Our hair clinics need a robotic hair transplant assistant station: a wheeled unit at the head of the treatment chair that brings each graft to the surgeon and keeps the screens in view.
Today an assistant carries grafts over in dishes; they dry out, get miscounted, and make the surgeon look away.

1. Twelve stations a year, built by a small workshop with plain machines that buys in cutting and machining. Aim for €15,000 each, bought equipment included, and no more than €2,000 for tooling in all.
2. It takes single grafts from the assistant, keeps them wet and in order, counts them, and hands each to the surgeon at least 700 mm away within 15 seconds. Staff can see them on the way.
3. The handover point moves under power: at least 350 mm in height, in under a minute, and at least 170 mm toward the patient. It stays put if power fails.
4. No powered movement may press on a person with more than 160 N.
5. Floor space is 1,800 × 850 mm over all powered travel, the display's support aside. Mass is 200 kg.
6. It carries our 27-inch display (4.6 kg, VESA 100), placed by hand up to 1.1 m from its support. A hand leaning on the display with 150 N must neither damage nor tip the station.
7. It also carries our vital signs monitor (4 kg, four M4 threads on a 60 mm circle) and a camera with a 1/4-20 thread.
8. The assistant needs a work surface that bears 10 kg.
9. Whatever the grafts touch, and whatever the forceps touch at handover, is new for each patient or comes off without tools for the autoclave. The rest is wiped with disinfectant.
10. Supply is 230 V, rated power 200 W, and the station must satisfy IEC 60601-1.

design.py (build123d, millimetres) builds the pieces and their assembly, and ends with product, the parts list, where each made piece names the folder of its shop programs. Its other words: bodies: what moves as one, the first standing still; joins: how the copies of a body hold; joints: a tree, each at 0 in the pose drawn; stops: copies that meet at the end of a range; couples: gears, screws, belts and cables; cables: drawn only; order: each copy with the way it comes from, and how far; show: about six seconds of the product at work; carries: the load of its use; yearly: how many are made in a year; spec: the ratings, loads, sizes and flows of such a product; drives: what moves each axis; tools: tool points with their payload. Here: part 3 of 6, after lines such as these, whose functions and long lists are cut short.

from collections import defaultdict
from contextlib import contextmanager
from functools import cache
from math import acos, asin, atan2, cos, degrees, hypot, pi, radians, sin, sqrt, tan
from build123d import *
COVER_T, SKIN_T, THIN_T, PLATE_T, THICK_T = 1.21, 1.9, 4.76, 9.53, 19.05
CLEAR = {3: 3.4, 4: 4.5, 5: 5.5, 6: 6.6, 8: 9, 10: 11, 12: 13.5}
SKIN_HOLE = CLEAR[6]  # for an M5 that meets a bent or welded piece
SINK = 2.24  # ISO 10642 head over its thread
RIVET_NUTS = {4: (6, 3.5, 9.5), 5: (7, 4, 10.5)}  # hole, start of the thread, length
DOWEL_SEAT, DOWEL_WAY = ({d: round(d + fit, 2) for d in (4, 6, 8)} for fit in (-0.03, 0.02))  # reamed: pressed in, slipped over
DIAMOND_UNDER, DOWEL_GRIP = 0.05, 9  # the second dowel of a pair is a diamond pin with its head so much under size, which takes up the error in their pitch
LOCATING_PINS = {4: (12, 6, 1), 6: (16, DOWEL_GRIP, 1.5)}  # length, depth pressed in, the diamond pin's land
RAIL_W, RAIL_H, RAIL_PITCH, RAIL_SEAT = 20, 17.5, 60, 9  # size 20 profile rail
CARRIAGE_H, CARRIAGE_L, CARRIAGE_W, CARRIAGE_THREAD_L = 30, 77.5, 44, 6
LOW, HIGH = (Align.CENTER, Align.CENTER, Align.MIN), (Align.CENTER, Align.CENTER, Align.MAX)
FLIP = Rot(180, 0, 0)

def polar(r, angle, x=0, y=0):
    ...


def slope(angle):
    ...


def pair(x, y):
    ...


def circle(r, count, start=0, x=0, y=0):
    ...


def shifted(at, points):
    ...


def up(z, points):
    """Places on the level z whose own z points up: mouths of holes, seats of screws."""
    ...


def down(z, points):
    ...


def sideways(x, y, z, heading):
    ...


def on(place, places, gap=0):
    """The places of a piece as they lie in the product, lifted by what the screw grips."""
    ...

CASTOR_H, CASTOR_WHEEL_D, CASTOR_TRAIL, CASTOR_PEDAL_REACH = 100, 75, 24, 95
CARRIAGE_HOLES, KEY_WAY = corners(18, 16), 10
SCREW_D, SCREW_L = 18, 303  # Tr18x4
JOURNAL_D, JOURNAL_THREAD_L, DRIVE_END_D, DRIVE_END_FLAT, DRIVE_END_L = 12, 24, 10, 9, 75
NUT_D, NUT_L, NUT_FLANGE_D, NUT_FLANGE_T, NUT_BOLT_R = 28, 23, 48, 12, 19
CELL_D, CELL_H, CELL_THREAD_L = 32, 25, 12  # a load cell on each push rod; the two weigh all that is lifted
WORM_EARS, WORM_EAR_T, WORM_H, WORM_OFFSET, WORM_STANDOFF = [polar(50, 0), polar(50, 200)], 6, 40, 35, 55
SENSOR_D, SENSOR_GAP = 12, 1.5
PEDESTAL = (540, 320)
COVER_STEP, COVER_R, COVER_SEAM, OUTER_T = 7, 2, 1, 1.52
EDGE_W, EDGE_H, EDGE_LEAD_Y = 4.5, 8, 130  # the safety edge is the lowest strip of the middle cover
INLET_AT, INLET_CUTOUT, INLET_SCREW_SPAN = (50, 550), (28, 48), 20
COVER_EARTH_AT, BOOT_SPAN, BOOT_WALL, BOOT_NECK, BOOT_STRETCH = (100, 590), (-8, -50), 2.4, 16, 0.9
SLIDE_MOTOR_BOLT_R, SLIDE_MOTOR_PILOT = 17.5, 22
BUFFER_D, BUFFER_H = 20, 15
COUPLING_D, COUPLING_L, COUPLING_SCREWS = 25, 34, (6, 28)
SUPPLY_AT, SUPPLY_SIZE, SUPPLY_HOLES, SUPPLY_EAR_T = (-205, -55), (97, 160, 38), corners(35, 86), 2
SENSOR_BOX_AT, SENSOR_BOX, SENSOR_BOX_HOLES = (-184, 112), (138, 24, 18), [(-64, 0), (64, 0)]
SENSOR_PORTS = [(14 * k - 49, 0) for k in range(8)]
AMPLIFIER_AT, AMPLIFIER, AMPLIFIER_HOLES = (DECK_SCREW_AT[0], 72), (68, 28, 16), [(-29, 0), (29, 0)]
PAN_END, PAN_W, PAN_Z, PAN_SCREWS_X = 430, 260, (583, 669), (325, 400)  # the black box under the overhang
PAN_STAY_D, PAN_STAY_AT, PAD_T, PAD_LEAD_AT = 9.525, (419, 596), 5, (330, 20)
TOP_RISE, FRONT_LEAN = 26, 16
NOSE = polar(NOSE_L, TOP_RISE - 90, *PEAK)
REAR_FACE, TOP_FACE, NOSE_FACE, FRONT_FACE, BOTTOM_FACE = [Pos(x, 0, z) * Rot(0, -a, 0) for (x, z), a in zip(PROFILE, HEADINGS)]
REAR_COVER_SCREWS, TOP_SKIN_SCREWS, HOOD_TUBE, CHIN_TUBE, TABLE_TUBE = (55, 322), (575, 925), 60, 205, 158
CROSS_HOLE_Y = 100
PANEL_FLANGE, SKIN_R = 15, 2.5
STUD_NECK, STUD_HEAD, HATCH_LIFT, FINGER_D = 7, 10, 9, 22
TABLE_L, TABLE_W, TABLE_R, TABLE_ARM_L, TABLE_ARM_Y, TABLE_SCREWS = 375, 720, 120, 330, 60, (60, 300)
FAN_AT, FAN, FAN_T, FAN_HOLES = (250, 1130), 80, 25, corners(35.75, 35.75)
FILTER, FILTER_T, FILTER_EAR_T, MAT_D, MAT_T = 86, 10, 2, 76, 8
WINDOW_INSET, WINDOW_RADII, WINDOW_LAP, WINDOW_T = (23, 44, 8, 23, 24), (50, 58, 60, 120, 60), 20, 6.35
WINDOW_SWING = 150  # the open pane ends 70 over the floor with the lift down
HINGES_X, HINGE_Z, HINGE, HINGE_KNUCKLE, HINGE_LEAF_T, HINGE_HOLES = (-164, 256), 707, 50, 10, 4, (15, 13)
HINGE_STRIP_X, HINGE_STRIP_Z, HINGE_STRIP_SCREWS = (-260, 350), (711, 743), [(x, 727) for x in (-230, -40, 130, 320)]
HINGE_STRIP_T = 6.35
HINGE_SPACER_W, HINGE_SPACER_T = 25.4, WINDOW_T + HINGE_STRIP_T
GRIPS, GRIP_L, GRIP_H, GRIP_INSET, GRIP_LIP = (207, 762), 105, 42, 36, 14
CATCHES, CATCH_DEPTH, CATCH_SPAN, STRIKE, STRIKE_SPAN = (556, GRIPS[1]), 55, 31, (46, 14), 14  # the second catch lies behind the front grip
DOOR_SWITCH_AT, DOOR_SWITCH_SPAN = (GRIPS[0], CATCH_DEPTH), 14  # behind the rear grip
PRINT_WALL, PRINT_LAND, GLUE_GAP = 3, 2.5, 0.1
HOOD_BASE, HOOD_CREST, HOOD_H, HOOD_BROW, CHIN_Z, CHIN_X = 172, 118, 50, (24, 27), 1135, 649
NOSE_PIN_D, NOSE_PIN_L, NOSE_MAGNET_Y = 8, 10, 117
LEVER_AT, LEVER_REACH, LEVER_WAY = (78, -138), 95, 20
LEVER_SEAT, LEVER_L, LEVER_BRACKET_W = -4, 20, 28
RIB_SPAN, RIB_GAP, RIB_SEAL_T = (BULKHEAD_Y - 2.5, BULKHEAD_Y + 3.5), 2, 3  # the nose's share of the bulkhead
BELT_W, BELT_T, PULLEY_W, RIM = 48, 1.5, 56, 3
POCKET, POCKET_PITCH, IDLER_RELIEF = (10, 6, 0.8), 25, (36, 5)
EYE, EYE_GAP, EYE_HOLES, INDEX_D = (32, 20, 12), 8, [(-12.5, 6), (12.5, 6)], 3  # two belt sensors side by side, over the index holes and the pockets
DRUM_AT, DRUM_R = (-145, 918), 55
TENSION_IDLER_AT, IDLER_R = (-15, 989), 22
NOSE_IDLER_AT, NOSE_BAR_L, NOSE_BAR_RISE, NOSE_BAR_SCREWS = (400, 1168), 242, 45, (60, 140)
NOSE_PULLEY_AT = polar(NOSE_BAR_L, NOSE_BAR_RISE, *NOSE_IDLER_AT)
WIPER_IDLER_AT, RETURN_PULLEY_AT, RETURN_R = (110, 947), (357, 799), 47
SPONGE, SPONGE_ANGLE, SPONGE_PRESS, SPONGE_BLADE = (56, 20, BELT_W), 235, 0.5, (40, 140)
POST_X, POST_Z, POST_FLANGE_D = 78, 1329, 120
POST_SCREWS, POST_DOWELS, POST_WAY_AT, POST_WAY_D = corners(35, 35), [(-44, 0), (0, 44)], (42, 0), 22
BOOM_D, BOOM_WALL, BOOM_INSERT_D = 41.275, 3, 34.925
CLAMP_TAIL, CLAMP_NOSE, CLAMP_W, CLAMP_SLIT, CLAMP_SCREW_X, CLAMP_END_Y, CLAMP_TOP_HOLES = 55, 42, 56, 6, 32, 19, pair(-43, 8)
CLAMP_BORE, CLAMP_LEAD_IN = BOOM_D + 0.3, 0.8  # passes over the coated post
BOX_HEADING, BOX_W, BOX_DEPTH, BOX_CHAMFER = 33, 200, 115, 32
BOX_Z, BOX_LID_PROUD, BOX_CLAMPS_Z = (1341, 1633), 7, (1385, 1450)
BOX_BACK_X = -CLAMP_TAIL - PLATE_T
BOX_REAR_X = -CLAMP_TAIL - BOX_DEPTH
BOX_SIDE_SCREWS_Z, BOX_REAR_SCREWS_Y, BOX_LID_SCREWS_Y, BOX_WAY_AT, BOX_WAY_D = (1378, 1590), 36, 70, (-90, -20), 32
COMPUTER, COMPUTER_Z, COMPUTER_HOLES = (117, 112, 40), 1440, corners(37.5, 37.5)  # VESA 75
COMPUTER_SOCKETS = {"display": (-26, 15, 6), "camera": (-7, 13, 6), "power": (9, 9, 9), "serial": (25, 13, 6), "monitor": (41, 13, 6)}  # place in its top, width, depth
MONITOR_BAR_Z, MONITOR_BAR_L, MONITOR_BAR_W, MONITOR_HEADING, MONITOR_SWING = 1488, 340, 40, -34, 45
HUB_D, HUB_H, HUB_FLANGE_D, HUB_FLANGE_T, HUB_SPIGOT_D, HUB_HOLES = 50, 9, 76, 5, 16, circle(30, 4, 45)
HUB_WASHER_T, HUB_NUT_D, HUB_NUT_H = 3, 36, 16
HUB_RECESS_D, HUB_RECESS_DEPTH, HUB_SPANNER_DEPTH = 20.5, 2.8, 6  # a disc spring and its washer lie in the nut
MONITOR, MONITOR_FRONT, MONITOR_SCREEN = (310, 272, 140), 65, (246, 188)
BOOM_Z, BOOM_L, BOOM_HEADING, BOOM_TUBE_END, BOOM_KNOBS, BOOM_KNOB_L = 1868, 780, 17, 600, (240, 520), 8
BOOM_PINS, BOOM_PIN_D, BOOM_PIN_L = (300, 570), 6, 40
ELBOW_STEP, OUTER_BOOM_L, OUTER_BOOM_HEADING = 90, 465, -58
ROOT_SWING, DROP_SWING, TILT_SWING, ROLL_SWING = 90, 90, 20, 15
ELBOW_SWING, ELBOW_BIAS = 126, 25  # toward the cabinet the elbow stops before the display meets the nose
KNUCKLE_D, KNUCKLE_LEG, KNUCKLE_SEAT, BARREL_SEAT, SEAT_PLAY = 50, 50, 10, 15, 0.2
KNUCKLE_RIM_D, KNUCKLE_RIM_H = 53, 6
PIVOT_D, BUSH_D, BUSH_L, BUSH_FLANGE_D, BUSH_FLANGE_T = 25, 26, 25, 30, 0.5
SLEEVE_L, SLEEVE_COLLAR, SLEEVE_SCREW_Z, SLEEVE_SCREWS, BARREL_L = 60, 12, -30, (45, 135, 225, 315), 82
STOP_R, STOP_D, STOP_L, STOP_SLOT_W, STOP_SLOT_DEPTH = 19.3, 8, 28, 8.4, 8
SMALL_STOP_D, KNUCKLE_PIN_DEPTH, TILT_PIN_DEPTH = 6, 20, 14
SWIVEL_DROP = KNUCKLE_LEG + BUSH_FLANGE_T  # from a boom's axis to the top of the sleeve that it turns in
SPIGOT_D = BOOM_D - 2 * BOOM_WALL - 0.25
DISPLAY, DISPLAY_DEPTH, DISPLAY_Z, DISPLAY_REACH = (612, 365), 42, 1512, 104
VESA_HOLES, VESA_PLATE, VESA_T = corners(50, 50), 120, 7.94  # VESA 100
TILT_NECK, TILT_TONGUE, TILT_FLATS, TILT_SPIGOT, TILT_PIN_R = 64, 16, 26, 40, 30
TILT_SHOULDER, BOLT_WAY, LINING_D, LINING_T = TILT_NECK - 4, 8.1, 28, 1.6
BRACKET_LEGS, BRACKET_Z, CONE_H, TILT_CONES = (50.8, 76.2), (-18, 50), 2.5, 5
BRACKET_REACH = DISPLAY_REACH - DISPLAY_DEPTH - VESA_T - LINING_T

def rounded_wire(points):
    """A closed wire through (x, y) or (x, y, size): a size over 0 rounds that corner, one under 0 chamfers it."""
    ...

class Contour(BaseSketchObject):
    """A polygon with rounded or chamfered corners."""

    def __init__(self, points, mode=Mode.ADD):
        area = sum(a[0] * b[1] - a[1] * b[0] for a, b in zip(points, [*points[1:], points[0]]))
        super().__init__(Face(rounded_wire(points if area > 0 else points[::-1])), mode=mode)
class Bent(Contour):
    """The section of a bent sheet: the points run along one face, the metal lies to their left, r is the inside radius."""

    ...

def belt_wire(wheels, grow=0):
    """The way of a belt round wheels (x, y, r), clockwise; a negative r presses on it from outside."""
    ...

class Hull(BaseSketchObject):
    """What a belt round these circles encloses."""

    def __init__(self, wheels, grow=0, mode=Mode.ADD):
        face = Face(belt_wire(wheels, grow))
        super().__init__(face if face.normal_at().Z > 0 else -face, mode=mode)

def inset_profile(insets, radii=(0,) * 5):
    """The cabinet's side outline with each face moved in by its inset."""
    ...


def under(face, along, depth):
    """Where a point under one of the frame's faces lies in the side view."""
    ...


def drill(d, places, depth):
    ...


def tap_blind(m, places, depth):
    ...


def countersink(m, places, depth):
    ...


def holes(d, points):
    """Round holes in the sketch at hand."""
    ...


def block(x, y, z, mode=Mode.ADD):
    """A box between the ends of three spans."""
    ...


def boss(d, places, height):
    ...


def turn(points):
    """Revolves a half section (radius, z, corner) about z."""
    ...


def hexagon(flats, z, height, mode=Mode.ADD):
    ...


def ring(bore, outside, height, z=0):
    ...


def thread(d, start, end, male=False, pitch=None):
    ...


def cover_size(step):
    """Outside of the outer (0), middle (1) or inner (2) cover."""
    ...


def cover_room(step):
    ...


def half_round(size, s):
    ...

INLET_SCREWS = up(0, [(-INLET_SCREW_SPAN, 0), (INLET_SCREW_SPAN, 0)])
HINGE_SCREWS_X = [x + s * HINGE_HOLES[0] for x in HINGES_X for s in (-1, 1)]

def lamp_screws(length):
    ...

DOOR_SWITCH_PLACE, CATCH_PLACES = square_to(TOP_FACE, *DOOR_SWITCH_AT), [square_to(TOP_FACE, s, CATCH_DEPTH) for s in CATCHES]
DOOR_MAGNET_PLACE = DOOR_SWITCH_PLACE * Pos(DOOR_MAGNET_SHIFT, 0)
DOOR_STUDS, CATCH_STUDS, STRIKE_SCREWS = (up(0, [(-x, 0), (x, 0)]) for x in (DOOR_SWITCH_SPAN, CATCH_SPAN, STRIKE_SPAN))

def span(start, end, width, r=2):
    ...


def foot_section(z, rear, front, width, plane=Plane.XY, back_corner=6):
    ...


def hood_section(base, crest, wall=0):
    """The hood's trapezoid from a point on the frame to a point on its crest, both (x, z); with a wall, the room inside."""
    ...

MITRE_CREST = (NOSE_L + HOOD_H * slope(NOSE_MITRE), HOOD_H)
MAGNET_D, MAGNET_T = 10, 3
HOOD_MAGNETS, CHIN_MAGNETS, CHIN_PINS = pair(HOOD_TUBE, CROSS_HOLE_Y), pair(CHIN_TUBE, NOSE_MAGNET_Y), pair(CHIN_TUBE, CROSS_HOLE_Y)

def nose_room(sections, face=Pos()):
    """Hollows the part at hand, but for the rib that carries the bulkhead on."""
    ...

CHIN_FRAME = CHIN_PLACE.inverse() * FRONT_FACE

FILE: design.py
def make_nose_chin():
    crest = under(NOSE_FACE, MITRE_CREST[0], -HOOD_H)
    mitre = ((-GLUE_GAP * slope(FRONT_LEAN), NOSE[1] - CHIN_Z - GLUE_GAP), (crest[0] - NOSE[0], crest[1] - CHIN_Z - GLUE_GAP))
    level = lambda z: (((z - NOSE[1] + CHIN_Z) * slope(FRONT_LEAN), z), (CHIN_X - NOSE[0], z))
    with BuildPart() as part:
        loft([hood_section(*level(0)), hood_section(*mitre)], ruled=True)
        nose_room([hood_section(*level(PRINT_WALL), PRINT_WALL), hood_section(*mitre, PRINT_WALL)], CHIN_FRAME)
        with Locations(*on(CHIN_FRAME, up(0, pair(CHIN_TUBE + 2, (CROSS_HOLE_Y + NOSE_MAGNET_Y) / 2)))):
            Box(28, 36, NOSE_PIN_L + 4, align=LOW)
        split(bisect_by=Plane.XY, keep=Keep.TOP)
        drill(NOSE_PIN_D + 0.6, on(CHIN_FRAME, down(0, CHIN_PINS)), NOSE_PIN_L + 1)
        drill(MAGNET_D + 0.3, on(CHIN_FRAME, down(0, CHIN_MAGNETS)), MAGNET_T)
        drill(LEVER_WAY, on(CHIN_FRAME, up(LEVER_REACH, [LEVER_AT])), LEVER_REACH)  # passes over the jog knob
    return part.part


def make_rib_seal():
    """Foam tape on the nose's rib; the bulkhead's edge presses it in by a third"""
    corner = inset_profile([0, 0, -RIB_GAP, -RIB_GAP, 0])[3][:2]
    with BuildPart() as part:
        with BuildSketch():
            Bent([under(FRONT_FACE, CHIN_TUBE + 8, -RIB_GAP), corner, under(NOSE_FACE, PRINT_WALL - SKIN_T + 0.5, -RIB_GAP)], RIB_SEAL_T, 1)
        extrude(amount=RIB_SPAN[1] - RIB_SPAN[0])
    return part.part


# ================================================================ window and table
def make_window():
    with BuildPart() as part:
        with BuildSketch():
            Contour(inset_profile(WINDOW_INSET, WINDOW_RADII))
            holes(MAGNET_D + 0.1, [DOOR_MAGNET_PLACE])
            holes(CLEAR[5], HINGE_STRIP_SCREWS)  # room for the pane to swell
            holes(CLEAR[3], on(CATCH_PLACES[0], STRIKE_SCREWS))
        extrude(amount=WINDOW_T)
    return part.part


def make_catch_strike():
    """Lies in a notch of the panel, on the poles of its catch."""
    with BuildPart() as part:
        with BuildSketch():
            RectangleRounded(*STRIKE, 2)
            holes(3, STRIKE_SCREWS)
        extrude(amount=SKIN_T)
    return part.part


def make_hinge_strip():
    (x0, x1), (z0, z1) = HINGE_STRIP_X, HINGE_STRIP_Z
    with BuildPart() as part:
        with BuildSketch():
            Contour([(x0, z0, 3), (x1, z0, 3), (x1, z1, 3), (x0, z1, 3)])
            holes(4, HINGE_STRIP_SCREWS + [(x, HINGE_Z + HINGE_HOLES[1]) for x in HINGE_SCREWS_X])
        extrude(amount=HINGE_STRIP_T)
    return part.part


def make_hinge_spacer():
    with BuildPart() as part:
        Box(HINGE, HINGE_SPACER_W, HINGE_SPACER_T, align=LOW)
        drill(CLEAR[4], up(HINGE_SPACER_T, [(-HINGE_HOLES[0], 0), (HINGE_HOLES[0], 0)]), HINGE_SPACER_T)
    return part.part


def make_window_grip():
    with BuildPart() as part:
        with BuildSketch(Plane.YZ):
            Bent([(-GRIP_H, 0), (0, 0), (0, GRIP_LIP)], SKIN_T, SKIN_R)
        extrude(amount=GRIP_L / 2, both=True)
    return part.part


TABLE_POINTS = [p for s in TABLE_SCREWS for p in pair(s, TABLE_ARM_Y)]


def make_table():
    near = SKIN_T + 2
    with BuildPart() as part:
        with BuildSketch():
            Contour([(near, -TABLE_W / 2, 12), (TABLE_L, -TABLE_W / 2, TABLE_R), (TABLE_L, TABLE_W / 2, TABLE_R), (near, TABLE_W / 2, 12)])
        extrude(amount=THIN_T)
        countersink(5, up(THIN_T, TABLE_POINTS), THIN_T)
    return part.part


# ================================================================ post, box and monitor bar
def make_post_flange():
    with BuildPart() as part:
        with BuildSketch():
            Circle(POST_FLANGE_D / 2)
            holes(BOOM_D + 0.3, [(0, 0)])
            holes(CLEAR[8], POST_SCREWS)
            holes(DOWEL_WAY[6], POST_DOWELS)
            holes(POST_WAY_D, [POST_WAY_AT])
        extrude(amount=PLATE_T)
    return part.part


def radial(d, z, angles=(90, 270)):
    return [sideways(*polar(d / 2, a), z, a) for a in angles]


def boom_tube(length, d=BOOM_D, *drillings):
    """Round tube along z; each drilling is a diameter and its places on the outside."""
    with BuildPart() as part:
        with BuildSketch():
            Circle(d / 2)
            Circle(d / 2 - BOOM_WALL, mode=Mode.SUBTRACT)
        extrude(amount=length)
        for size, places in drillings:
            drill(size, places, d / 4)
    return part.part


def sleeve_holes(top):
    return CLEAR[5], radial(BOOM_D, top + SLEEVE_COLLAR + SLEEVE_SCREW_Z, SLEEVE_SCREWS)


def pin_holes(d, start):
    return BOOM_PIN_D, [place for s in BOOM_PINS for place in radial(d, s - start, (0, 180))]


POST_L = BOOM_Z - SWIVEL_DROP - SLEEVE_COLLAR - POST_Z
DROP_L = BOOM_Z + ELBOW_STEP - SWIVEL_DROP - SLEEVE_COLLAR - DISPLAY_Z - TILT_NECK
BOOM_TUBE_L, OUTER_BOOM_TUBE_L = BOOM_TUBE_END - KNUCKLE_SEAT, OUTER_BOOM_L - 2 * KNUCKLE_SEAT
BOOM_INSERT_START = BOOM_KNOBS[0] - 30

BOOM_INSERT_L = BOOM_L - BARREL_SEAT - BOOM_INSERT_START


def make_post():
    return boom_tube(POST_L, BOOM_D, sleeve_holes(POST_L))


def make_boom_tube():
    """Two spring pins through both tubes carry the boom's twist and keep the insert in; the knobs only press its play out."""
    return boom_tube(BOOM_TUBE_L, BOOM_D, (8, [radial(BOOM_D, s - KNUCKLE_SEAT, [180])[0] for s in BOOM_KNOBS]), pin_holes(BOOM_D, KNUCKLE_SEAT))


def make_boom_insert():
    return boom_tube(BOOM_INSERT_L, BOOM_INSERT_D, pin_holes(BOOM_INSERT_D, BOOM_INSERT_START))


def make_outer_boom():
    return boom_tube(OUTER_BOOM_TUBE_L)


def make_drop_tube():
    return boom_tube(DROP_L, BOOM_D, sleeve_holes(DROP_L), (CLEAR[5], radial(BOOM_D, TILT_SPIGOT / 2)))


CLAMP_OUTLINE = span(-CLAMP_TAIL, CLAMP_NOSE, CLAMP_W, 4)
CLAMP_END_HOLES = [sideways(-CLAMP_TAIL, s * CLAMP_END_Y, THICK_T / 2, 180) for s in (-1, 1)]
CLAMP_SCREW = sideways(CLAMP_SCREW_X, -CLAMP_W / 2, THICK_T / 2, -90)


def make_post_clamp():
    with BuildPart() as part:
        with BuildSketch():
            Contour(CLAMP_OUTLINE)
            holes(CLAMP_BORE, [(0, 0)])
            holes(6, CLAMP_TOP_HOLES)
        extrude(amount=THICK_T)
        chamfer(part.edges().filter_by(GeomType.CIRCLE).sort_by(SortBy.RADIUS)[-2:], CLAMP_LEAD_IN)
        block((0, CLAMP_NOSE), (-CLAMP_SLIT / 2, CLAMP_SLIT / 2), (0, THICK_T), Mode.SUBTRACT)
        tap_blind(5, CLAMP_END_HOLES, 13)
        drill(6, [CLAMP_SCREW], CLAMP_W)
        drill(CLEAR[6], [CLAMP_SCREW], CLAMP_W / 2)
    return part.part


BOX_ROOM = BOX_W - 2 * SKIN_T
BOX_LID_HOLE_Z = 6  # from the lid's inner face
BOX_CLAMP_POINTS = [(s * CLAMP_END_Y, z + THICK_T / 2) for z in BOX_CLAMPS_Z for s in (-1, 1)]
BOX_LID_POINTS = [(s * BOX_LID_SCREWS_Y, z) for z in (BOX_Z[0] + THICK_T / 2, BOX_Z[1] - THICK_T / 2) for s in (-1, 1)]
BOX_SIDE_SCREWS = [sideways(BOX_BACK_X + PLATE_T / 2, s * BOX_ROOM / 2, z, 90 * s) for s in (-1, 1) for z in BOX_SIDE_SCREWS_Z]
BOX_REAR_SCREWS = [sideways(BOX_REAR_X + SKIN_T, y, z, 180) for y, z in ((0, BOX_Z[1] - THICK_T + BOX_LID_HOLE_Z), *((s * BOX_REAR_SCREWS_Y, BOX_Z[0] + THICK_T - BOX_LID_HOLE_Z) for s in (-1, 1)))]
BOX_BACK_PLACE = Location(Plane.YZ.offset(BOX_BACK_X))


def make_box_back():
    with BuildPart() as part:
        with BuildSketch():
            Contour([(s * BOX_ROOM / 2, z, 2) for s, z in ((-1, BOX_Z[0]), (1, BOX_Z[0]), (1, BOX_Z[1]), (-1, BOX_Z[1]))])
            holes(CLEAR[5], BOX_LID_POINTS)
            holes(CLEAR[4], shifted((0, COMPUTER_Z), COMPUTER_HOLES))
            with Locations((0, 1425)), GridLocations(140, 0, 2, 1):
                SlotCenterToCenter(70, 10, rotation=90, mode=Mode.SUBTRACT)  # vents
        extrude(amount=PLATE_T)
        countersink(5, down(0, BOX_CLAMP_POINTS), PLATE_T)
        tap_blind(5, on(BOX_BACK_PLACE.inverse(), BOX_SIDE_SCREWS), 10)
    return part.part


def box_outline(inset, front):
    rear, y, c = BOX_REAR_X + inset, BOX_W / 2 - inset, BOX_CHAMFER - inset * (2 - sqrt(2))
    return [(front, y), (rear + c, y), (rear, y - c), (rear, c - y), (rear + c, -y), (front, -y)]


def make_box_lid():
    """Lid and, turned over, floor of the box."""
    with BuildPart() as part:
        with BuildSketch():
            Contour([(x, y, 3) for x, y in box_outline(SKIN_T, BOX_BACK_X)])
            holes(BOX_WAY_D, [BOX_WAY_AT])
        extrude(amount=THICK_T)
        tap_blind(5, [sideways(BOX_BACK_X, s * BOX_LID_SCREWS_Y, THICK_T / 2, 0) for s in (-1, 1)], 13)
        tap_blind(5, [sideways(BOX_REAR_X + SKIN_T, y, BOX_LID_HOLE_Z, 180) for y in (-BOX_REAR_SCREWS_Y, 0, BOX_REAR_SCREWS_Y)], 13)
    return part.part


def make_box_cover():
    low = BOX_Z[0] + BOX_LID_PROUD
    with BuildPart() as part:
        with BuildSketch():
            Bent(box_outline(0, -CLAMP_TAIL + 4), SKIN_T, SKIN_R)
        extrude(amount=BOX_Z[1] - BOX_LID_PROUD - low)
        drill(SKIN_HOLE, on(Pos(0, 0, -low), BOX_SIDE_SCREWS + BOX_REAR_SCREWS, SKIN_T), SKIN_T)
    return part.part


def stop_slot(swing, middle=180, pin=STOP_D, width=STOP_SLOT_W):
    """The way of a stop pin, which ends the swing to each side."""
    ends = swing - degrees((width - pin) / 2 / STOP_R)
    with BuildSketch(mode=Mode.PRIVATE) as way:
        SlotArc(Edge.make_three_point_arc(*(polar(STOP_R, middle + f * ends) for f in (-1, 0, 1))), width)
    return way.sketch


def make_monitor_bar():
    with BuildPart() as part:
        with BuildSketch():
            Contour(span(BOOM_D / 2 + 3, MONITOR_BAR_L, MONITOR_BAR_W, 4))
            with Locations((MONITOR_BAR_L, 0)):
                Circle(HUB_FLANGE_D / 2)
            holes(HUB_SPIGOT_D, [(MONITOR_BAR_L, 0)])
            holes(CLEAR[6], [(-x, y) for x, y in CLAMP_TOP_HOLES])
        extrude(amount=PLATE_T)
        extrude(Pos(MONITOR_BAR_L, 0) * stop_slot(MONITOR_SWING, 0, SMALL_STOP_D, SMALL_STOP_D + 1), PLATE_T, dir=(0, 0, 1), mode=Mode.SUBTRACT)
    return part.part


HUB_SPIGOT_END = -HUB_WASHER_T - PLATE_T + 0.5
HUB_PIN = Pos(*polar(STOP_R, MONITOR_HEADING), HUB_H + HUB_FLANGE_T)


def make_monitor_hub():
    spigot, top = HUB_SPIGOT_END, HUB_H + HUB_FLANGE_T
    with BuildPart() as part:
        turn([(0, spigot - 18), (5, spigot - 18, -1), (5, spigot - 3), (3.8, spigot - 3), (3.8, spigot), (HUB_SPIGOT_D / 2 - 0.03, spigot, -0.5), (HUB_SPIGOT_D / 2 - 0.03, 0),
              (HUB_D / 2, 0, -0.5), (HUB_D / 2, HUB_H), (HUB_FLANGE_D / 2, HUB_H, -0.5), (HUB_FLANGE_D / 2, top, -0.5), (0, top)])
        drill(CLEAR[4], up(top, HUB_HOLES), HUB_FLANGE_T)
        drill(DOWEL_SEAT[SMALL_STOP_D], [HUB_PIN], top)
    return part.part


def make_hub_nut():
    """Presses the disc spring that sets the monitor's friction; a pin spanner turns it."""
    with BuildPart() as part:
        turn([(0, HUB_RECESS_DEPTH), (HUB_RECESS_D / 2, HUB_RECESS_DEPTH), (HUB_RECESS_D / 2, 0, -0.5), (HUB_NUT_D / 2, 0, -0.5), (HUB_NUT_D / 2, HUB_NUT_H, -0.5), (0, HUB_NUT_H)])
        drill(10, [Pos(0, 0, HUB_NUT_H)], HUB_NUT_H)
        drill(CLEAR[4], up(HUB_NUT_H, circle(13, 2)), HUB_SPANNER_DEPTH)
    return part.part


# ================================================================ boom swivels and display head
PIVOT_END = -SWIVEL_DROP - SLEEVE_L - BUSH_FLANGE_T + 0.5
PIVOT_THREAD_L = 21
STOP_PIN = Pos(-STOP_R, 0, -KNUCKLE_LEG) * FLIP


def make_knuckle():
    """Domed elbow with its pivot, which is waisted where the sleeve's screws end; the boom's tube is welded into the seat on its side."""
    rim, rim_top = KNUCKLE_RIM_D / 2, KNUCKLE_RIM_H - KNUCKLE_LEG
    r, pivot, end, waist = KNUCKLE_D / 2, PIVOT_D / 2 - 0.02, PIVOT_END - PIVOT_THREAD_L, SLEEVE_SCREW_Z - SWIVEL_DROP
    with BuildPart() as part:
        turn([(0, end), (6, end, -1.2), (6, PIVOT_END - 3), (4.7, PIVOT_END - 3), (4.7, PIVOT_END), (pivot, PIVOT_END, -0.7), (pivot, waist - 4.5), (pivot - 1, waist - 4.5),
              (pivot - 1, waist + 4.5), (pivot, waist + 4.5), (pivot, -KNUCKLE_LEG), (rim, -KNUCKLE_LEG, -0.5), (rim, rim_top - rim + r), (r, rim_top), (r, r, r - 2), (0, r)])
        drill(BOOM_D + SEAT_PLAY, [sideways(r, 0, 0, 0)], r - KNUCKLE_SEAT)
        drill(DOWEL_SEAT[STOP_D], [STOP_PIN], KNUCKLE_PIN_DEPTH + 0.5)
    return part.part


def make_swivel_sleeve():
    bore, r = BUSH_D / 2, KNUCKLE_D / 2
    with BuildPart() as part:
        turn([(bore, 0, -0.5), (r, 0, -0.5), (r, -SLEEVE_COLLAR, -0.5), (SPIGOT_D / 2, -SLEEVE_COLLAR), (SPIGOT_D / 2, -SLEEVE_L, -1), (bore, -SLEEVE_L, -0.5)])
        extrude(stop_slot(ROOT_SWING), -STOP_SLOT_DEPTH, dir=(0, 0, 1), mode=Mode.SUBTRACT)
        drill(5, radial(SPIGOT_D, SLEEVE_SCREW_Z, SLEEVE_SCREWS), SPIGOT_D / 4)
    return part.part


BARREL_AXIS = SWIVEL_DROP - ELBOW_STEP  # the inner boom's axis, from the barrel's top


def make_elbow_barrel(stock=0):
    """Stock stays in its bore until the boom's insert is welded on."""
    bore, lead_in, r = BUSH_D / 2 - stock, -0.5 - stock, KNUCKLE_D / 2
    with BuildPart() as part:
        turn([(bore, 0, lead_in), (r, 0, -0.5), (r, -BARREL_L, -2), (16, -BARREL_L), (16, -SLEEVE_L), (bore, -SLEEVE_L, lead_in)])
        extrude(stop_slot(ELBOW_SWING, 180 + ELBOW_BIAS), -STOP_SLOT_DEPTH, dir=(0, 0, 1), mode=Mode.SUBTRACT)
        drill(BOOM_INSERT_D + SEAT_PLAY, [sideways(-r, 0, BARREL_AXIS, 180)], r - BARREL_SEAT)
    return part.part


TILT_PIN = sideways(0, -TILT_FLATS / 2, TILT_PIN_R, -90)


def make_tilt_block():
    """Plugs the drop tube; its origin is on the tilt axis."""
    r = BOOM_D / 2
    with BuildPart() as part:
        turn([(0, -TILT_TONGUE), (r, -TILT_TONGUE, -1), (r, TILT_NECK), (SPIGOT_D / 2, TILT_NECK), (SPIGOT_D / 2, TILT_NECK + TILT_SPIGOT, -1), (0, TILT_NECK + TILT_SPIGOT)])
        for s in (-1, 1):
            block((-r, r), (s * TILT_FLATS / 2, s * r), (-TILT_TONGUE, TILT_SHOULDER), Mode.SUBTRACT)
        drill(BOLT_WAY, [sideways(0, r, 0, 90)], BOOM_D)
        drill(DOWEL_SEAT[SMALL_STOP_D], [TILT_PIN], TILT_PIN_DEPTH + 0.5)
        drill(5, [sideways(0, r, TILT_NECK + TILT_SPIGOT / 2, 90)], BOOM_D)
    return part.part


def stop_hole(swing):
    """The round hole whose rim stops a pin after this swing to each side."""
    return round(SMALL_STOP_D + 4 * TILT_PIN_R * sin(radians(swing / 2)))


CHEEK_OUTSIDE = -TILT_FLATS / 2 - LINING_T - PLATE_T
BRACKET_PLACE = Pos(BRACKET_REACH, CHEEK_OUTSIDE, 0) * Rot(0, 0, 90)  # the angle's heel, seen from the tilt axis
ROLL_PIN = sideways(BRACKET_REACH, 0, TILT_PIN_R, 0)


def make_tilt_bracket():
    """A length of angle: its long leg turns on the tilt bolt, and its short leg carries the roll bolt."""
    (short, long), frame = BRACKET_LEGS, BRACKET_PLACE.inverse()
    with BuildPart() as part:
        with BuildSketch(Plane.XY.offset(BRACKET_Z[0])):
            Contour([(0, 0), (short, 0), (short, PLATE_T), (PLATE_T, PLATE_T), (PLATE_T, long), (0, long)])
        extrude(amount=BRACKET_Z[1] - BRACKET_Z[0])
        drill(BOLT_WAY, on(frame, [sideways(0, CHEEK_OUTSIDE, 0, -90), sideways(BRACKET_REACH, 0, 0, 0)]), PLATE_T)
        drill(stop_hole(TILT_SWING), [frame * sideways(0, CHEEK_OUTSIDE, TILT_PIN_R, -90)], PLATE_T)
        drill(DOWEL_SEAT[SMALL_STOP_D], [frame * ROLL_PIN], PLATE_T)
    return part.part


KEEPER_WAY = SMALL_STOP_D + 0.2


def make_tilt_keeper():
    """Backs the tilt's outer lining; the stop pin keeps it from turning with the bracket."""
    with BuildPart() as part:
        with BuildSketch():
            Hull([(0, 0, LINING_D / 2 + 1), (-TILT_PIN_R, 0, 8)])
            holes(BOLT_WAY, [(0, 0)])
            holes(KEEPER_WAY, [(-TILT_PIN_R, 0)])
        extrude(amount=THIN_T)
    return part.part


def make_vesa_plate():
    """The roll bolt's head lies flush, so the display's pad bears on a flat face."""
    with BuildPart() as part:
        with BuildSketch():
            RectangleRounded(VESA_PLATE, VESA_PLATE, 10)
            holes(CLEAR[4], VESA_HOLES)  # VESA 100
            holes(stop_hole(ROLL_SWING), [(0, TILT_PIN_R)])
        extrude(amount=VESA_T)
        countersink(8, [Pos(0, 0, VESA_T)], VESA_T)
    return part.part


# ================================================================ standard parts
CAP_HEADS = {3: (5.5, 2.5), 4: (7, 3), 5: (8.5, 4), 6: (10, 5), 8: (13, 6), 10: (16, 8)}  # across, key
BUTTON_HEADS = {3: (5.7, 2), 4: (7.6, 2.5), 5: (9.5, 3), 6: (10.5, 4), 8: (14, 5)}
NUTS = {3: (5.5, 2.4), 5: (8, 4.7), 8: (13, 6.8), 12: (18, 10.8)}  # flats, height
WASHERS = {4: (4.3, 9, 0.8), 5: (5.3, 10, 1), 10: (10.5, 20, 2), 16: (17, 30, 3)}
LARGE_WASHERS = {6: (6.4, 18, 1.6), 8: (8.4, 24, 2), 12: (13, 30, 3)}


def cap_screw(m, length):
    d, key = CAP_HEADS[m]
    with BuildPart() as part:
        turn([(0, -length), (m / 2, -length, -0.1 * m), (m / 2, 0), (d / 2, 0), (d / 2, m, -0.08 * m), (0, m)])
        hexagon(key, 0.45 * m, m, Mode.SUBTRACT)
    return part.part


def button_screw(m, length):
    (d, key), high = BUTTON_HEADS[m], 0.55 * m
    with BuildPart() as part:
        turn([(0, -length), (m / 2, -length, -0.1 * m), (m / 2, 0), (d / 2, 0), (d / 2, 0.15 * high), (0.38 * d, high, 0.3 * m), (0, high)])
        hexagon(key, 0.3 * high, m, Mode.SUBTRACT)
    return part.part


def sunk_screw(m, length):
    with BuildPart() as part:
        turn([(0, -length), (m / 2, -length, -0.1 * m), (m / 2, -(SINK - 1) * m / 2), (SINK * m / 2, 0), (0, 0)])
        hexagon(0.6 * m, -0.44 * m, m, Mode.SUBTRACT)
    return part.part


def set_screw(m, length):
    with BuildPart() as part:
        turn([(0, -length), (m / 2, -length, -0.6), (m / 2, 0), (0, 0)])
        hexagon(m / 2, -m / 2, m, Mode.SUBTRACT)
    return part.part


def nut(m, height=None, collar=0):
    flats, height = NUTS[m][0], height or NUTS[m][1]
    with BuildPart() as part:
        hexagon(flats, 0, height)
        with BuildSketch(Plane.XZ):
            Contour([(0, 0), (0.58 * flats, 0, -0.08 * flats), (0.58 * flats, height, -0.08 * flats), (0, height)])
        revolve(axis=Axis.Z, mode=Mode.INTERSECT)
        if collar:
            boss(0.9 * flats, [Pos(0, 0, height)], collar)
        drill(m, [Pos(0, 0, height + collar)], height + collar)
    return part.part


def washer(m):
    return ring(*WASHERS[m])


def race(bore, outside, width):
    """One ring of a ball bearing."""
    with BuildPart() as part:
        turn([(bore / 2, 0, -0.4), (outside / 2, 0, -0.4), (outside / 2, width, -0.4), (bore / 2, width, -0.4)])
    return part.part


def dowel(d, length):
    with BuildPart() as part:
        turn([(0, 0), (d / 2, 0, -0.1 * d), (d / 2, length, -0.1 * d), (0, length)])
    return part.part


def diamond_pin(d):
    """Its two lands, at its y, touch the hole across the line to the round dowel."""
    length, grip, width = LOCATING_PINS[d]
    r, land, waist = (d - DIAMOND_UNDER) / 2, width / 2 - 0.1, d / 3
    with BuildPart() as part:
        turn([(0, 0), (d / 2, 0, -0.1 * d), (d / 2, grip), (r, grip), (r, length, -0.1 * d), (0, length)])
        with BuildSketch(Plane.XY.offset(grip)):
            Circle(d)
            Contour([(waist, 0), (land, r + 0.1), (-land, r + 0.1), (-waist, 0), (-land, -r - 0.1), (land, -r - 0.1)], Mode.SUBTRACT)
        extrude(amount=length - grip, mode=Mode.SUBTRACT)
    return part.part


def make_nose_pin():
    with BuildPart() as part:
        turn([(0, -10), (2.5, -10, -0.5), (2.5, 0), (NOSE_PIN_D / 2, 0), (NOSE_PIN_D / 2, NOSE_PIN_L, -1.5), (0, NOSE_PIN_L)])
        hexagon(3, NOSE_PIN_L - 3, 3, Mode.SUBTRACT)
    return part.part


def make_carriage_screw():
    """Its washer is captive."""
    with BuildPart() as part:
        add(cap_screw(5, 16))
        boss(WASHERS[5][1], [FLIP], WASHERS[5][2])
    return part.part


def make_hatch_stud():
    neck = SKIN_T + 0.3
    with BuildPart() as part:
        turn([(0, -6), (2, -6, -0.4), (2, 0), (STUD_NECK / 2, 0), (STUD_NECK / 2, neck), (STUD_HEAD / 2, neck), (STUD_HEAD / 2, neck + 3, 1), (0, neck + 3)])
        hexagon(2.5, neck + 1, 2, Mode.SUBTRACT)
    return part.part


def clinch_nut(m, shank, body, high):
    with BuildPart() as part:
        turn([(m / 2, -0.9), (shank / 2, -0.9), (shank / 2, 0), (body / 2, 0), (body / 2, high), (m / 2, high)])
    return part.part


def rivet_nut(m):
    """Its thin head lies flush."""
    hole, start, length = RIVET_NUTS[m]
    with BuildPart() as part:
        turn([(m / 2 + 0.3, 0), (hole / 2 + 0.02, 0), (hole / 2 + 0.02, -length, -0.3), (m / 2, -length), (m / 2, -start), (m / 2 + 0.3, -start)])
    return part.part


def standoff(m, flats, length):
    """Hexagon spacer with a stud below and a thread in its top."""
    with BuildPart() as part:
        hexagon(flats, 0, length)
        boss(m, [FLIP], 1.6 * m)
        drill(m, [Pos(0, 0, length)], 2.4 * m)
    return part.part


def standoff_threads(m, length):
    return [thread(m, (0, 0, 0), (0, 0, -1.6 * m), True), thread(m, (0, 0, length), (0, 0, length - 2.4 * m))]


def knob(m, length, d, high):
    with BuildPart() as part:
        turn([(0, -length), (m / 2, -length), (m / 2, 0), (0.3 * d, 0), (0.3 * d, 0.2 * high), (d / 2, 0.2 * high, 1.5), (d / 2, high, 0.2 * d), (0, high)])
        drill(0.16 * d, up(high, circle(0.54 * d, 6)), high)
    return part.part


def bar(start, end, d, mode=Mode.ADD):
    start, end = Vector(*start), Vector(*end)
    with Locations(Plane(start, z_dir=end - start)):
        Cylinder(d / 2, (end - start).length, align=LOW, mode=mode)


# ================================================================ bought units
def make_castor_stem():
    with BuildPart() as part:
        turn([(0, -34), (5.5, -34), (5.5, -6), (0, -6)])
        hexagon(19, -6, 6)
        boss(12, [Pos()], 16)
    return part.part


CASTOR_AXLE = (-CASTOR_TRAIL, 0, CASTOR_WHEEL_D / 2 - CASTOR_H)


def make_castor_fork():
    with BuildPart() as part:
        boss(36, [Pos(0, 0, -24)], 18)
        with BuildSketch(Plane.XZ):
            Hull([(CASTOR_AXLE[0], CASTOR_AXLE[2], 34), (0, -24, 15)])
            holes(8.1, [CASTOR_AXLE[::2]])
        extrude(amount=7.8, both=True)
        with BuildSketch(Plane.XY.offset(-24)):  # brake pedal, 40 beyond the cowl's skirt
            Contour([(-12, 7.8), (-60, 7.8), (-68, 16, 4), (-CASTOR_PEDAL_REACH, 16, 6), (-CASTOR_PEDAL_REACH, -16, 6), (-68, -16, 4), (-60, -7.8), (-12, -7.8)])
        extrude(amount=7)
        drill(11.1, [Pos(0, 0, -6)], 28)
    return part.part


def make_castor_wheel():
    r = CASTOR_WHEEL_D / 2
    half = [(0, 28), (r - 10, 28), (r - 10, 26), (r, 26, 4), (r, 8, 2), (4, 8)]
    with BuildPart() as part:
        turn(half + [(p[0], -p[1], *p[2:]) for p in half[::-1]])
    return part.part


def make_lead_screw():
    """Tr18x4, with a journal, a locknut's thread and a flatted drive end."""
    with BuildPart() as part:
        turn([(0, -SCREW_L), (SCREW_D / 2, -SCREW_L), (SCREW_D / 2, 0), (JOURNAL_D / 2, 0), (JOURNAL_D / 2, JOURNAL_THREAD_L), (DRIVE_END_D / 2, JOURNAL_THREAD_L), (DRIVE_END_D / 2, DRIVE_END_L, -0.5), (0, DRIVE_END_L)])
        block((DRIVE_END_FLAT - DRIVE_END_D / 2, 8), (-8, 8), (JOURNAL_THREAD_L + 2, DRIVE_END_L), Mode.SUBTRACT)
        drill(8, [Pos(0, 0, -SCREW_L) * FLIP], 18)
    return part.part


def make_lead_nut():
    bore = SCREW_D / 2 + 0.05
    with BuildPart() as part:
        turn([(bore, -NUT_L), (NUT_D / 2, -NUT_L, -0.3), (NUT_D / 2, 0), (NUT_FLANGE_D / 2, 0), (NUT_FLANGE_D / 2, NUT_FLANGE_T), (bore, NUT_FLANGE_T)])
        drill(6, up(NUT_FLANGE_T, circle(NUT_BOLT_R, 6)), NUT_FLANGE_T)
    return part.part


def worm_motor(can_d, can_l):
    """Case of a worm gear motor with a hollow output; the Hall sensors sit under the end cap."""
    axis = lambda x: (x, WORM_OFFSET, WORM_H / 2)
    with BuildPart() as part:
        boss(70, [Pos()], WORM_H)
        with BuildSketch():
            for x, y in WORM_EARS:
                Hull([(0, 0, 20), (x, y, 7)])
            holes(CLEAR[5], WORM_EARS)
        extrude(amount=WORM_EAR_T)
        bar(axis(30), axis(-60), 30)
        bar(axis(-60), axis(-60 - can_l), can_d)
        bar(axis(-60 - can_l), axis(-78 - can_l), 36)
        drill(24.2, [Pos(0, 0, WORM_H)], WORM_H)
        drill(40.2, [Pos(0, 0, WORM_H - 10)], WORM_H - 20)
    return part.part


def make_worm_output():
    with BuildPart() as part:
        turn([(0, 0), (12, 0), (12, 10.1), (20, 10.1), (20, WORM_H - 10.1), (12, WORM_H - 10.1), (12, WORM_H), (0, WORM_H)])
        with BuildSketch():
            Circle(DRIVE_END_D / 2 + 0.01)
            Contour(span(DRIVE_END_FLAT - DRIVE_END_D / 2 + 0.01, 8, 16, 0), Mode.SUBTRACT)
        extrude(amount=WORM_H, mode=Mode.SUBTRACT)
    return part.part


SLIDE_MOTOR_L = 106
SLIDE_MOTOR_HOLES = down(0, circle(SLIDE_MOTOR_BOLT_R, 4))


def make_slide_motor():
    with BuildPart() as part:
        turn([(5.1, -2), (SLIDE_MOTOR_PILOT / 2, -2), (SLIDE_MOTOR_PILOT / 2, 0), (21, 0), (21, 40), (20, 40), (20, 94), (17, 94), (17, SLIDE_MOTOR_L), (0, SLIDE_MOTOR_L), (0, 20), (10.1, 20), (10.1, 10), (5.1, 10)])
        drill(4, SLIDE_MOTOR_HOLES, 8)
    return part.part


def make_slide_motor_shaft():
    with BuildPart() as part:
        turn([(0, -23), (DRIVE_END_D / 2, -23, -0.5), (DRIVE_END_D / 2, 10.1), (10, 10.1), (10, 19.9), (0, 19.9)])
        block((DRIVE_END_FLAT - DRIVE_END_D / 2, 8), (-8, 8), (-23, -6), Mode.SUBTRACT)
    return part.part


def rail_section(play=0):
    y, top = RAIL_W / 2 + play, RAIL_H + play
    half = [(y, 0), (y, 6), (y - 3, 9), (y - 3, 11), (y, 14), (y, top - 1.5), (y - 1.5, top)]
    return half + [(-a, b) for a, b in half[::-1]]


def rail(length, stations):
    with BuildPart() as part:
        with BuildSketch(Plane.YZ):
            Contour(rail_section())
        extrude(amount=length / 2, both=True)
        places = up(RAIL_H, [(x, 0) for x in stations])
        drill(6, places, RAIL_H)
        drill(9.5, places, RAIL_H - RAIL_SEAT)
    return part.part


def make_carriage():
    with BuildPart() as part:
        with BuildSketch(Plane.YZ):
            Contour([(-CARRIAGE_W / 2, 4.6), (CARRIAGE_W / 2, 4.6), (CARRIAGE_W / 2, CARRIAGE_H, -1), (-CARRIAGE_W / 2, CARRIAGE_H, -1)])
            Contour(rail_section(0.03), Mode.SUBTRACT)
        extrude(amount=CARRIAGE_L / 2, both=True)
        drill(5, up(CARRIAGE_H, CARRIAGE_HOLES), CARRIAGE_THREAD_L)
    return part.part


def buffer(height):
    with BuildPart() as part:
        turn([(0, -8), (2.5, -8), (2.5, 0), (BUFFER_D / 2, 0), (BUFFER_D / 2, height, 2), (0, height)])
    return part.part


COUPLING_SET_SCREWS = [sideways(COUPLING_D / 2, 0, z, 0) for z in COUPLING_SCREWS]


def make_coupling():
    """Oldham coupling: its disc takes 1 mm of offset and 1 degree."""
    bore, r, hub = (DRIVE_END_D + 0.02) / 2, COUPLING_D / 2, COUPLING_L / 2 - 4
    with BuildPart() as part:
        turn([(bore, 0, -0.5), (r, 0, -0.5), (r, hub), (r - 0.5, hub), (r - 0.5, COUPLING_L - hub), (r, COUPLING_L - hub), (r, COUPLING_L, -0.5), (bore, COUPLING_L, -0.5)])
        drill(5, COUPLING_SET_SCREWS, r)
    return part.part


def make_safety_edge():
    """Its foot is stuck inside the near half of the middle cover, and its contact strip hangs under the sheet's edge."""
    with BuildPart() as part:
        for size, t, r, height in ((cover_size(1), EDGE_W, 0.5, EDGE_H), (cover_room(1), 1, COVER_R - 1, 2 * EDGE_H)):
            with BuildSketch():
                Bent(half_round(size, -1), t, r)
            extrude(amount=height)
    return part.part


def make_safety_pad():
    with BuildPart() as part:
        with BuildSketch():
            Contour(span(PEDESTAL[0] / 2 + 2, PAN_END - 5, PAN_W - 10, 6))
        extrude(amount=PAD_T)
    return part.part


SENSOR_L = 80


def make_limit_sensor():
    """Its face is at z = 0."""
    with BuildPart() as part:
        turn([(0, 0), (SENSOR_D / 2, 0, -0.5), (SENSOR_D / 2, SENSOR_L, -1), (0, SENSOR_L)])
    return part.part


def make_power_supply():
    x, y, z = SUPPLY_SIZE
    with BuildPart() as part:
        Box(x, y, z, align=LOW)
        Box(x, y + 24, SUPPLY_EAR_T, align=LOW)
        block((-x / 2 + 8, x / 2 - 8), (y / 2 - 14, y / 2), (16, z), Mode.SUBTRACT)  # terminals
        drill(CLEAR[4], up(SUPPLY_EAR_T, SUPPLY_HOLES), SUPPLY_EAR_T)
    return part.part


def make_sensor_box():
    x, y, z = SENSOR_BOX
    with BuildPart() as part:
        Box(x, y, 4, align=LOW)
        Box(x - 22, y, z, align=LOW)
        drill(8, up(z, SENSOR_PORTS), 6)  # M8 sockets
        drill(CLEAR[4], up(4, SENSOR_BOX_HOLES), 4)
    return part.part


def make_load_cell():
    with BuildPart() as part:
        turn([(0, -CELL_THREAD_L), (4, -CELL_THREAD_L, -0.8), (4, 0), (8, 0), (8, 2), (CELL_D / 2, 2, -1), (CELL_D / 2, CELL_H, -1), (0, CELL_H)])
        drill(8, [Pos(0, 0, CELL_H)], CELL_THREAD_L + 2)
    return part.part


def flanged_box(size, body_l, ear_t, d, places):
    """A small case with a screw hole in each of its two ears."""
    with BuildPart() as part:
        Box(*size[:2], ear_t, align=LOW)
        Box(body_l, *size[1:], align=LOW)
        drill(d, on(Pos(), places, ear_t), ear_t)
    return part.part


def make_load_amplifier():
    return flanged_box(AMPLIFIER, AMPLIFIER[0] - 22, 4, CLEAR[4], up(0, AMPLIFIER_HOLES))


def make_belt_sensor():
    """Looks along -y."""
    with BuildPart() as part:
        with BuildSketch():
            RectangleRounded(*EYE[:2], 2)
            holes(CLEAR[3], EYE_HOLES)
        extrude(amount=EYE[2])
        drill(7, [sideways(0, -EYE[1] / 2, EYE[2] / 2, -90)], 0.5)  # lens
    return part.part


def make_inlet_boot():
    """Stretched over the inlet's body, it covers the terminals and gathers their wires in its neck."""
    (x, y), (mouth, end) = (v / 2 - 0.2 - BOOT_STRETCH for v in INLET_CUTOUT), BOOT_SPAN
    with BuildPart() as part:
        block((-x - BOOT_WALL, x + BOOT_WALL), (-y - BOOT_WALL, y + BOOT_WALL), BOOT_SPAN)
        boss(BOOT_NECK + 2 * BOOT_WALL, down(end, [(0, 0)]), 6)
        block((-x, x), (-y, y), (mouth, end + BOOT_WALL), Mode.SUBTRACT)
        drill(BOOT_NECK, [Pos(0, 0, end + BOOT_WALL)], 6 + BOOT_WALL)
    return part.part


def make_mains_inlet():
    x, y = INLET_CUTOUT
    with BuildPart() as part:
        with BuildSketch():
            RectangleRounded(2 * INLET_SCREW_SPAN + 10, y + 12, 4)
        extrude(amount=2.5)
        Box(x - 0.4, y - 0.4, 30, align=HIGH)
        block((-12, 12), (-22, -6), (-14, 2.5), Mode.SUBTRACT)  # IEC 60320 C14
        block((-10, 10), (9, 21), (2.5, 6))  # rocker
        drill(CLEAR[3], on(Pos(), INLET_SCREWS, 2.5), 2.5)
    return part.part


def make_mains_plug():
    with BuildPart() as part:
        block((-12.03, 12.03), (-8, 8), (-14, 24))  # IEC 60320 C13
        with Locations((0, 0, 24)):
            Cone(8, 5, 26, align=LOW)
    return part.part


def make_earth_lug():
    with BuildPart() as part:
        with BuildSketch():
            Hull([(0, 0, 5), (14, 0, 2.5)])
            holes(5.3, [(0, 0)])
        extrude(amount=1)
    return part.part


def belt(wheels, pockets=False):
    face = [(x, y, r + BELT_T * (r > 0)) for x, y, r in wheels]
    with BuildPart() as part:
        with BuildSketch():
            Hull(face)
            Hull([(x, y, r - BELT_T * (r < 0)) for x, y, r in wheels], mode=Mode.SUBTRACT)
        extrude(amount=BELT_W)
        if pockets:
            way = belt_wire(face)
            count = round(way.length / POCKET_PITCH)
            with Locations(*(Plane(way @ (k / count) + Vector(0, 0, BELT_W / 2), x_dir=way % (k / count), z_dir=(0, 0, 1)) for k in range(count))):
                Box(POCKET[0], 2 * POCKET[2], POCKET[1], mode=Mode.SUBTRACT)
                with Locations((0, 0, -EYE[2])):
                    Cylinder(INDEX_D / 2, 4 * BELT_T, rotation=(90, 0, 0), mode=Mode.SUBTRACT)
    return part.part


def make_graft_belt():
    """Each pocket holds one graft in a drop of saline, and has an index hole beside it. The belt goes on slack, and is new for each patient."""
    return belt([(*DRUM_AT, DRUM_R), (*TENSION_IDLER_AT, -IDLER_R), (*NOSE_PULLEY_AT, DRUM_R), (*NOSE_IDLER_AT, IDLER_R)], pockets=True)


def make_sponge():
    """Soaked in saline, it wipes the graft belt over the tub and wets the pockets just before they are loaded."""
    with BuildPart() as part:
        Box(*SPONGE)
        Box(SPONGE_BLADE[0] - 0.4, SKIN_T - 0.4, SPONGE[2], mode=Mode.SUBTRACT)
    return part.part


def make_return_belt():
    return belt([(*DRUM_AT, DRUM_R), (*WIPER_IDLER_AT, IDLER_R), (*RETURN_PULLEY_AT, RETURN_R)])


def lamp(length):
    return flanged_box((length, 16, 10), length - 32, 3, CLEAR[4], lamp_screws(length))


def gastronorm(size, taper):
    x, y, z = size
    with BuildPart() as part:
        loft([foot_section(h, i - x / 2, x / 2 - i, y - 2 * i) for h, i in ((0, 10 + taper), (z, 10))])
        with BuildSketch(Plane.XY.offset(z - 3)):
            RectangleRounded(x, y, 12)
        extrude(amount=3)
        loft([foot_section(h, i - x / 2, x / 2 - i, y - 2 * i) for h, i in ((2.5, 12.5 + taper), (z, 12.5))], mode=Mode.SUBTRACT)
    return part.part


def make_fan():
    with BuildPart() as part:
        with BuildSketch():
            RectangleRounded(FAN, FAN, 4)
            holes(4, FAN_HOLES)
            Circle(FAN / 2 - 2, mode=Mode.SUBTRACT)
            Circle(16)
            for angle in (45, 135):
                Rectangle(FAN, 3, rotation=angle)
        extrude(amount=FAN_T)
    return part.part

def make_fan_filter():
    with BuildPart() as part:
        with BuildSketch():
            RectangleRounded(FILTER, FILTER, 6)
        extrude(amount=FILTER_T)
        drill(MAT_D, [FLIP], MAT_T)
        with BuildSketch():
            for k in range(-3, 4):
                with Locations((0, 10 * k)):
                    SlotCenterToCenter(2 * sqrt(33**2 - (10 * k) ** 2), 8)
        extrude(amount=FILTER_T, mode=Mode.SUBTRACT)
        drill(CLEAR[4], up(FILTER_T, FAN_HOLES), FILTER_T)
        drill(9, up(FILTER_T, FAN_HOLES), FILTER_T - FILTER_EAR_T)
    return part.part


def make_stop_button():
    with BuildPart() as part:
        turn([(0, -24), (11, -24), (11, 0), (13.5, 0), (13.5, 2), (6, 2), (6, 11), (13, 11), (13, 20, 4), (0, 20)])
    return part.part


def make_jog_lever():
    with BuildPart() as part:
        turn([(0, -LEVER_L), (6, -LEVER_L), (6, 0), (8, 0), (8, 2), (2, 4), (2, LEVER_REACH + 8), (0, LEVER_REACH + 8)])
    return part.part


def make_jog_knob():
    with BuildPart() as part:
        turn([(2, 0), (8, 0, 2), (8, 16, 3), (0, 16), (0, 8), (2, 8)])
    return part.part


def make_pedal_socket():
    with BuildPart() as part:
        turn([(0, -16), (6, -16), (6, 0), (13, 0), (13, 10, 2), (8, 10), (8, 20, 1), (5, 20), (5, 8), (0, 8)])
    return part.part


def make_door_switch():
    return flanged_box((2 * DOOR_SWITCH_SPAN + 10, 12, 8), 2 * DOOR_SWITCH_SPAN - 12, 4, CLEAR[3], DOOR_STUDS)


def make_window_catch():
    return flanged_box((2 * CATCH_SPAN + 10, 12, 12), STRIKE[0], 4, CLEAR[3], CATCH_STUDS)


def hinge_leaf(s, knuckles):
    """Adds the upper (1) or lower (-1) leaf to the part at hand; their two stop lugs meet when the window is open."""
    r, lean = HINGE_KNUCKLE / 2, slope(90 - WINDOW_SWING / 2)
    block((-HINGE / 2, HINGE / 2), (r - HINGE_LEAF_T, r), (s * (r + 0.2), s * HINGE / 2))
    for x0, x1 in knuckles:
        bar((x0, 0, 0), (x1, 0, 0), HINGE_KNUCKLE)
        block((x0, x1), (r - HINGE_LEAF_T, r - 0.1), (0, s * HINGE / 4))
    with BuildSketch(Plane.YZ) as lug:
        Contour([(y, s * z) for y, z in ((r - HINGE_LEAF_T, r + 0.2), (-lean * (r + 0.2), r + 0.2), (-lean * 2 * r, 2 * r), (r - HINGE_LEAF_T, 3 * r))])
    extrude(lug.sketch, 8, both=True)
    countersink(4, hinge_screws(s), HINGE_LEAF_T)


def hinge_screws(s):
    return [sideways(e * HINGE_HOLES[0], HINGE_KNUCKLE / 2 - HINGE_LEAF_T, s * HINGE_HOLES[1], -90) for e in (-1, 1)]


def make_hinge_frame_leaf():
    with BuildPart() as part:
        hinge_leaf(-1, [(-HINGE / 2, -9), (9, HINGE / 2)])
        bar((-9, 0, 0), (9, 0, 0), 5)
    return part.part


def make_hinge_window_leaf():
    with BuildPart() as part:
        hinge_leaf(1, [(-8.95, 8.95)])
        bar((-9, 0, 0), (9, 0, 0), 5.05, Mode.SUBTRACT)
    return part.part


def make_computer():
    with BuildPart() as part:
        with BuildSketch():
            RectangleRounded(*COMPUTER[:2], 10)
        extrude(amount=COMPUTER[2])
        drill(4, down(0, COMPUTER_HOLES), 8)
        for x, width, depth in COMPUTER_SOCKETS.values():
            with Locations((x, COMPUTER[1] / 2, COMPUTER[2] / 2)):
                Box(width, 16, depth, mode=Mode.SUBTRACT)
    return part.part


SCREEN_Z, SCREEN_ROOM, MONITOR_KNOB_AT, MONITOR_LEAD_AT, MONITOR_PANEL_DEPTH = 142, 1.5, (134, 24), (-18, 140), 5
MONITOR_FACE = Plane.XZ.offset(MONITOR_FRONT)


def make_monitor():
    w, h, depth = MONITOR
    top, back = h - 10, lambda y, a, b: Plane.XZ.offset(y).location * Face(rounded_wire([(-a / 2, 0, 12), (a / 2, 0, 12), (a / 2, b, 25), (-a / 2, b, 25)]))
    with BuildPart() as part:
        with BuildSketch(MONITOR_FACE):
            Contour([(-w / 2, 0, 18), (w / 2, 0, 18), (w / 2, top, 18), (62, top, 60), (28, h, 90), (-28, h, 90), (-62, top, 60), (-w / 2, top, 18)])
        extrude(amount=-32)
        fillet(part.faces().sort_by(Axis.Y)[0].edges(), 6)
        loft([back(MONITOR_FRONT - 32, w - 4, top - 4), back(MONITOR_FRONT - 85, w - 8, top - 45), back(MONITOR_FRONT - depth, w - 70, top - 80)], ruled=True)
        with BuildSketch(MONITOR_FACE):
            with Locations((0, SCREEN_Z)):
                Rectangle(*(v + 2 * SCREEN_ROOM for v in MONITOR_SCREEN))
        extrude(amount=-4, mode=Mode.SUBTRACT)
        with BuildSketch(MONITOR_FACE):  # seam round the front panel
            with Locations((0, top / 2 - 2)):
                RectangleRounded(w - 16, top - 20, 12)
                RectangleRounded(w - 18, top - 22, 11, mode=Mode.SUBTRACT)
        extrude(amount=-0.8, mode=Mode.SUBTRACT)
        with BuildSketch(MONITOR_FACE):
            with Locations((20, 24)), GridLocations(21, 0, 6, 1):
                RectangleRounded(18, 9, 2)
            with Locations((-132, 20)):
                Ellipse(8, 5.5)
        extrude(amount=1.2)
        drill(6, [MONITOR_FACE.location * Pos(*MONITOR_KNOB_AT)], 8)
        with BuildSketch(Plane.YZ.offset(-w / 2)):  # socket panel
            with Locations((MONITOR_LEAD_AT[0], MONITOR_LEAD_AT[1] + 7)):
                RectangleRounded(24, 104, 6)
        extrude(amount=MONITOR_PANEL_DEPTH, mode=Mode.SUBTRACT)
        drill(13, [sideways(MONITOR_PANEL_DEPTH - w / 2, MONITOR_LEAD_AT[0], MONITOR_LEAD_AT[1] + z, 180) for z in (-30, 0, 22, 44)], 12)
        with BuildSketch():  # feet
            with Locations(*((x, y) for x in (-100, 100) for y in (-46, 30))):
                RectangleRounded(30, 14, 4)
        extrude(amount=-3)
        drill(4, down(0, HUB_HOLES), 8)
    return part.part


def slug(d, height):
    with BuildPart() as part:
        boss(d, [Pos()], height)
    return part.part


def slab(x, y, z):
    with BuildPart() as part:
        Box(x, y, z, align=LOW)
    return part.part


def make_monitor_knob():
    with BuildPart() as part:
        turn([(0, -8), (3, -8), (3, 0), (12, 0), (11, 9, 2), (0, 9)])
    return part.part


def make_lead_plug():
    with BuildPart() as part:
        turn([(0, -12), (6.53, -12), (6.53, 0), (9, 0), (9, 36, 2), (5, 38), (4, 66), (0, 66)])
    return part.part


DISPLAY_SLAB, DISPLAY_BEZEL, DISPLAY_CHIN = 12, 8, 24
DISPLAY_PANEL = (DISPLAY[0] - 2 * DISPLAY_BEZEL, DISPLAY[1] - DISPLAY_BEZEL - DISPLAY_CHIN)
DISPLAY_PANEL_AT = Pos(0, (DISPLAY_CHIN - DISPLAY_BEZEL) / 2, DISPLAY_DEPTH - 3)
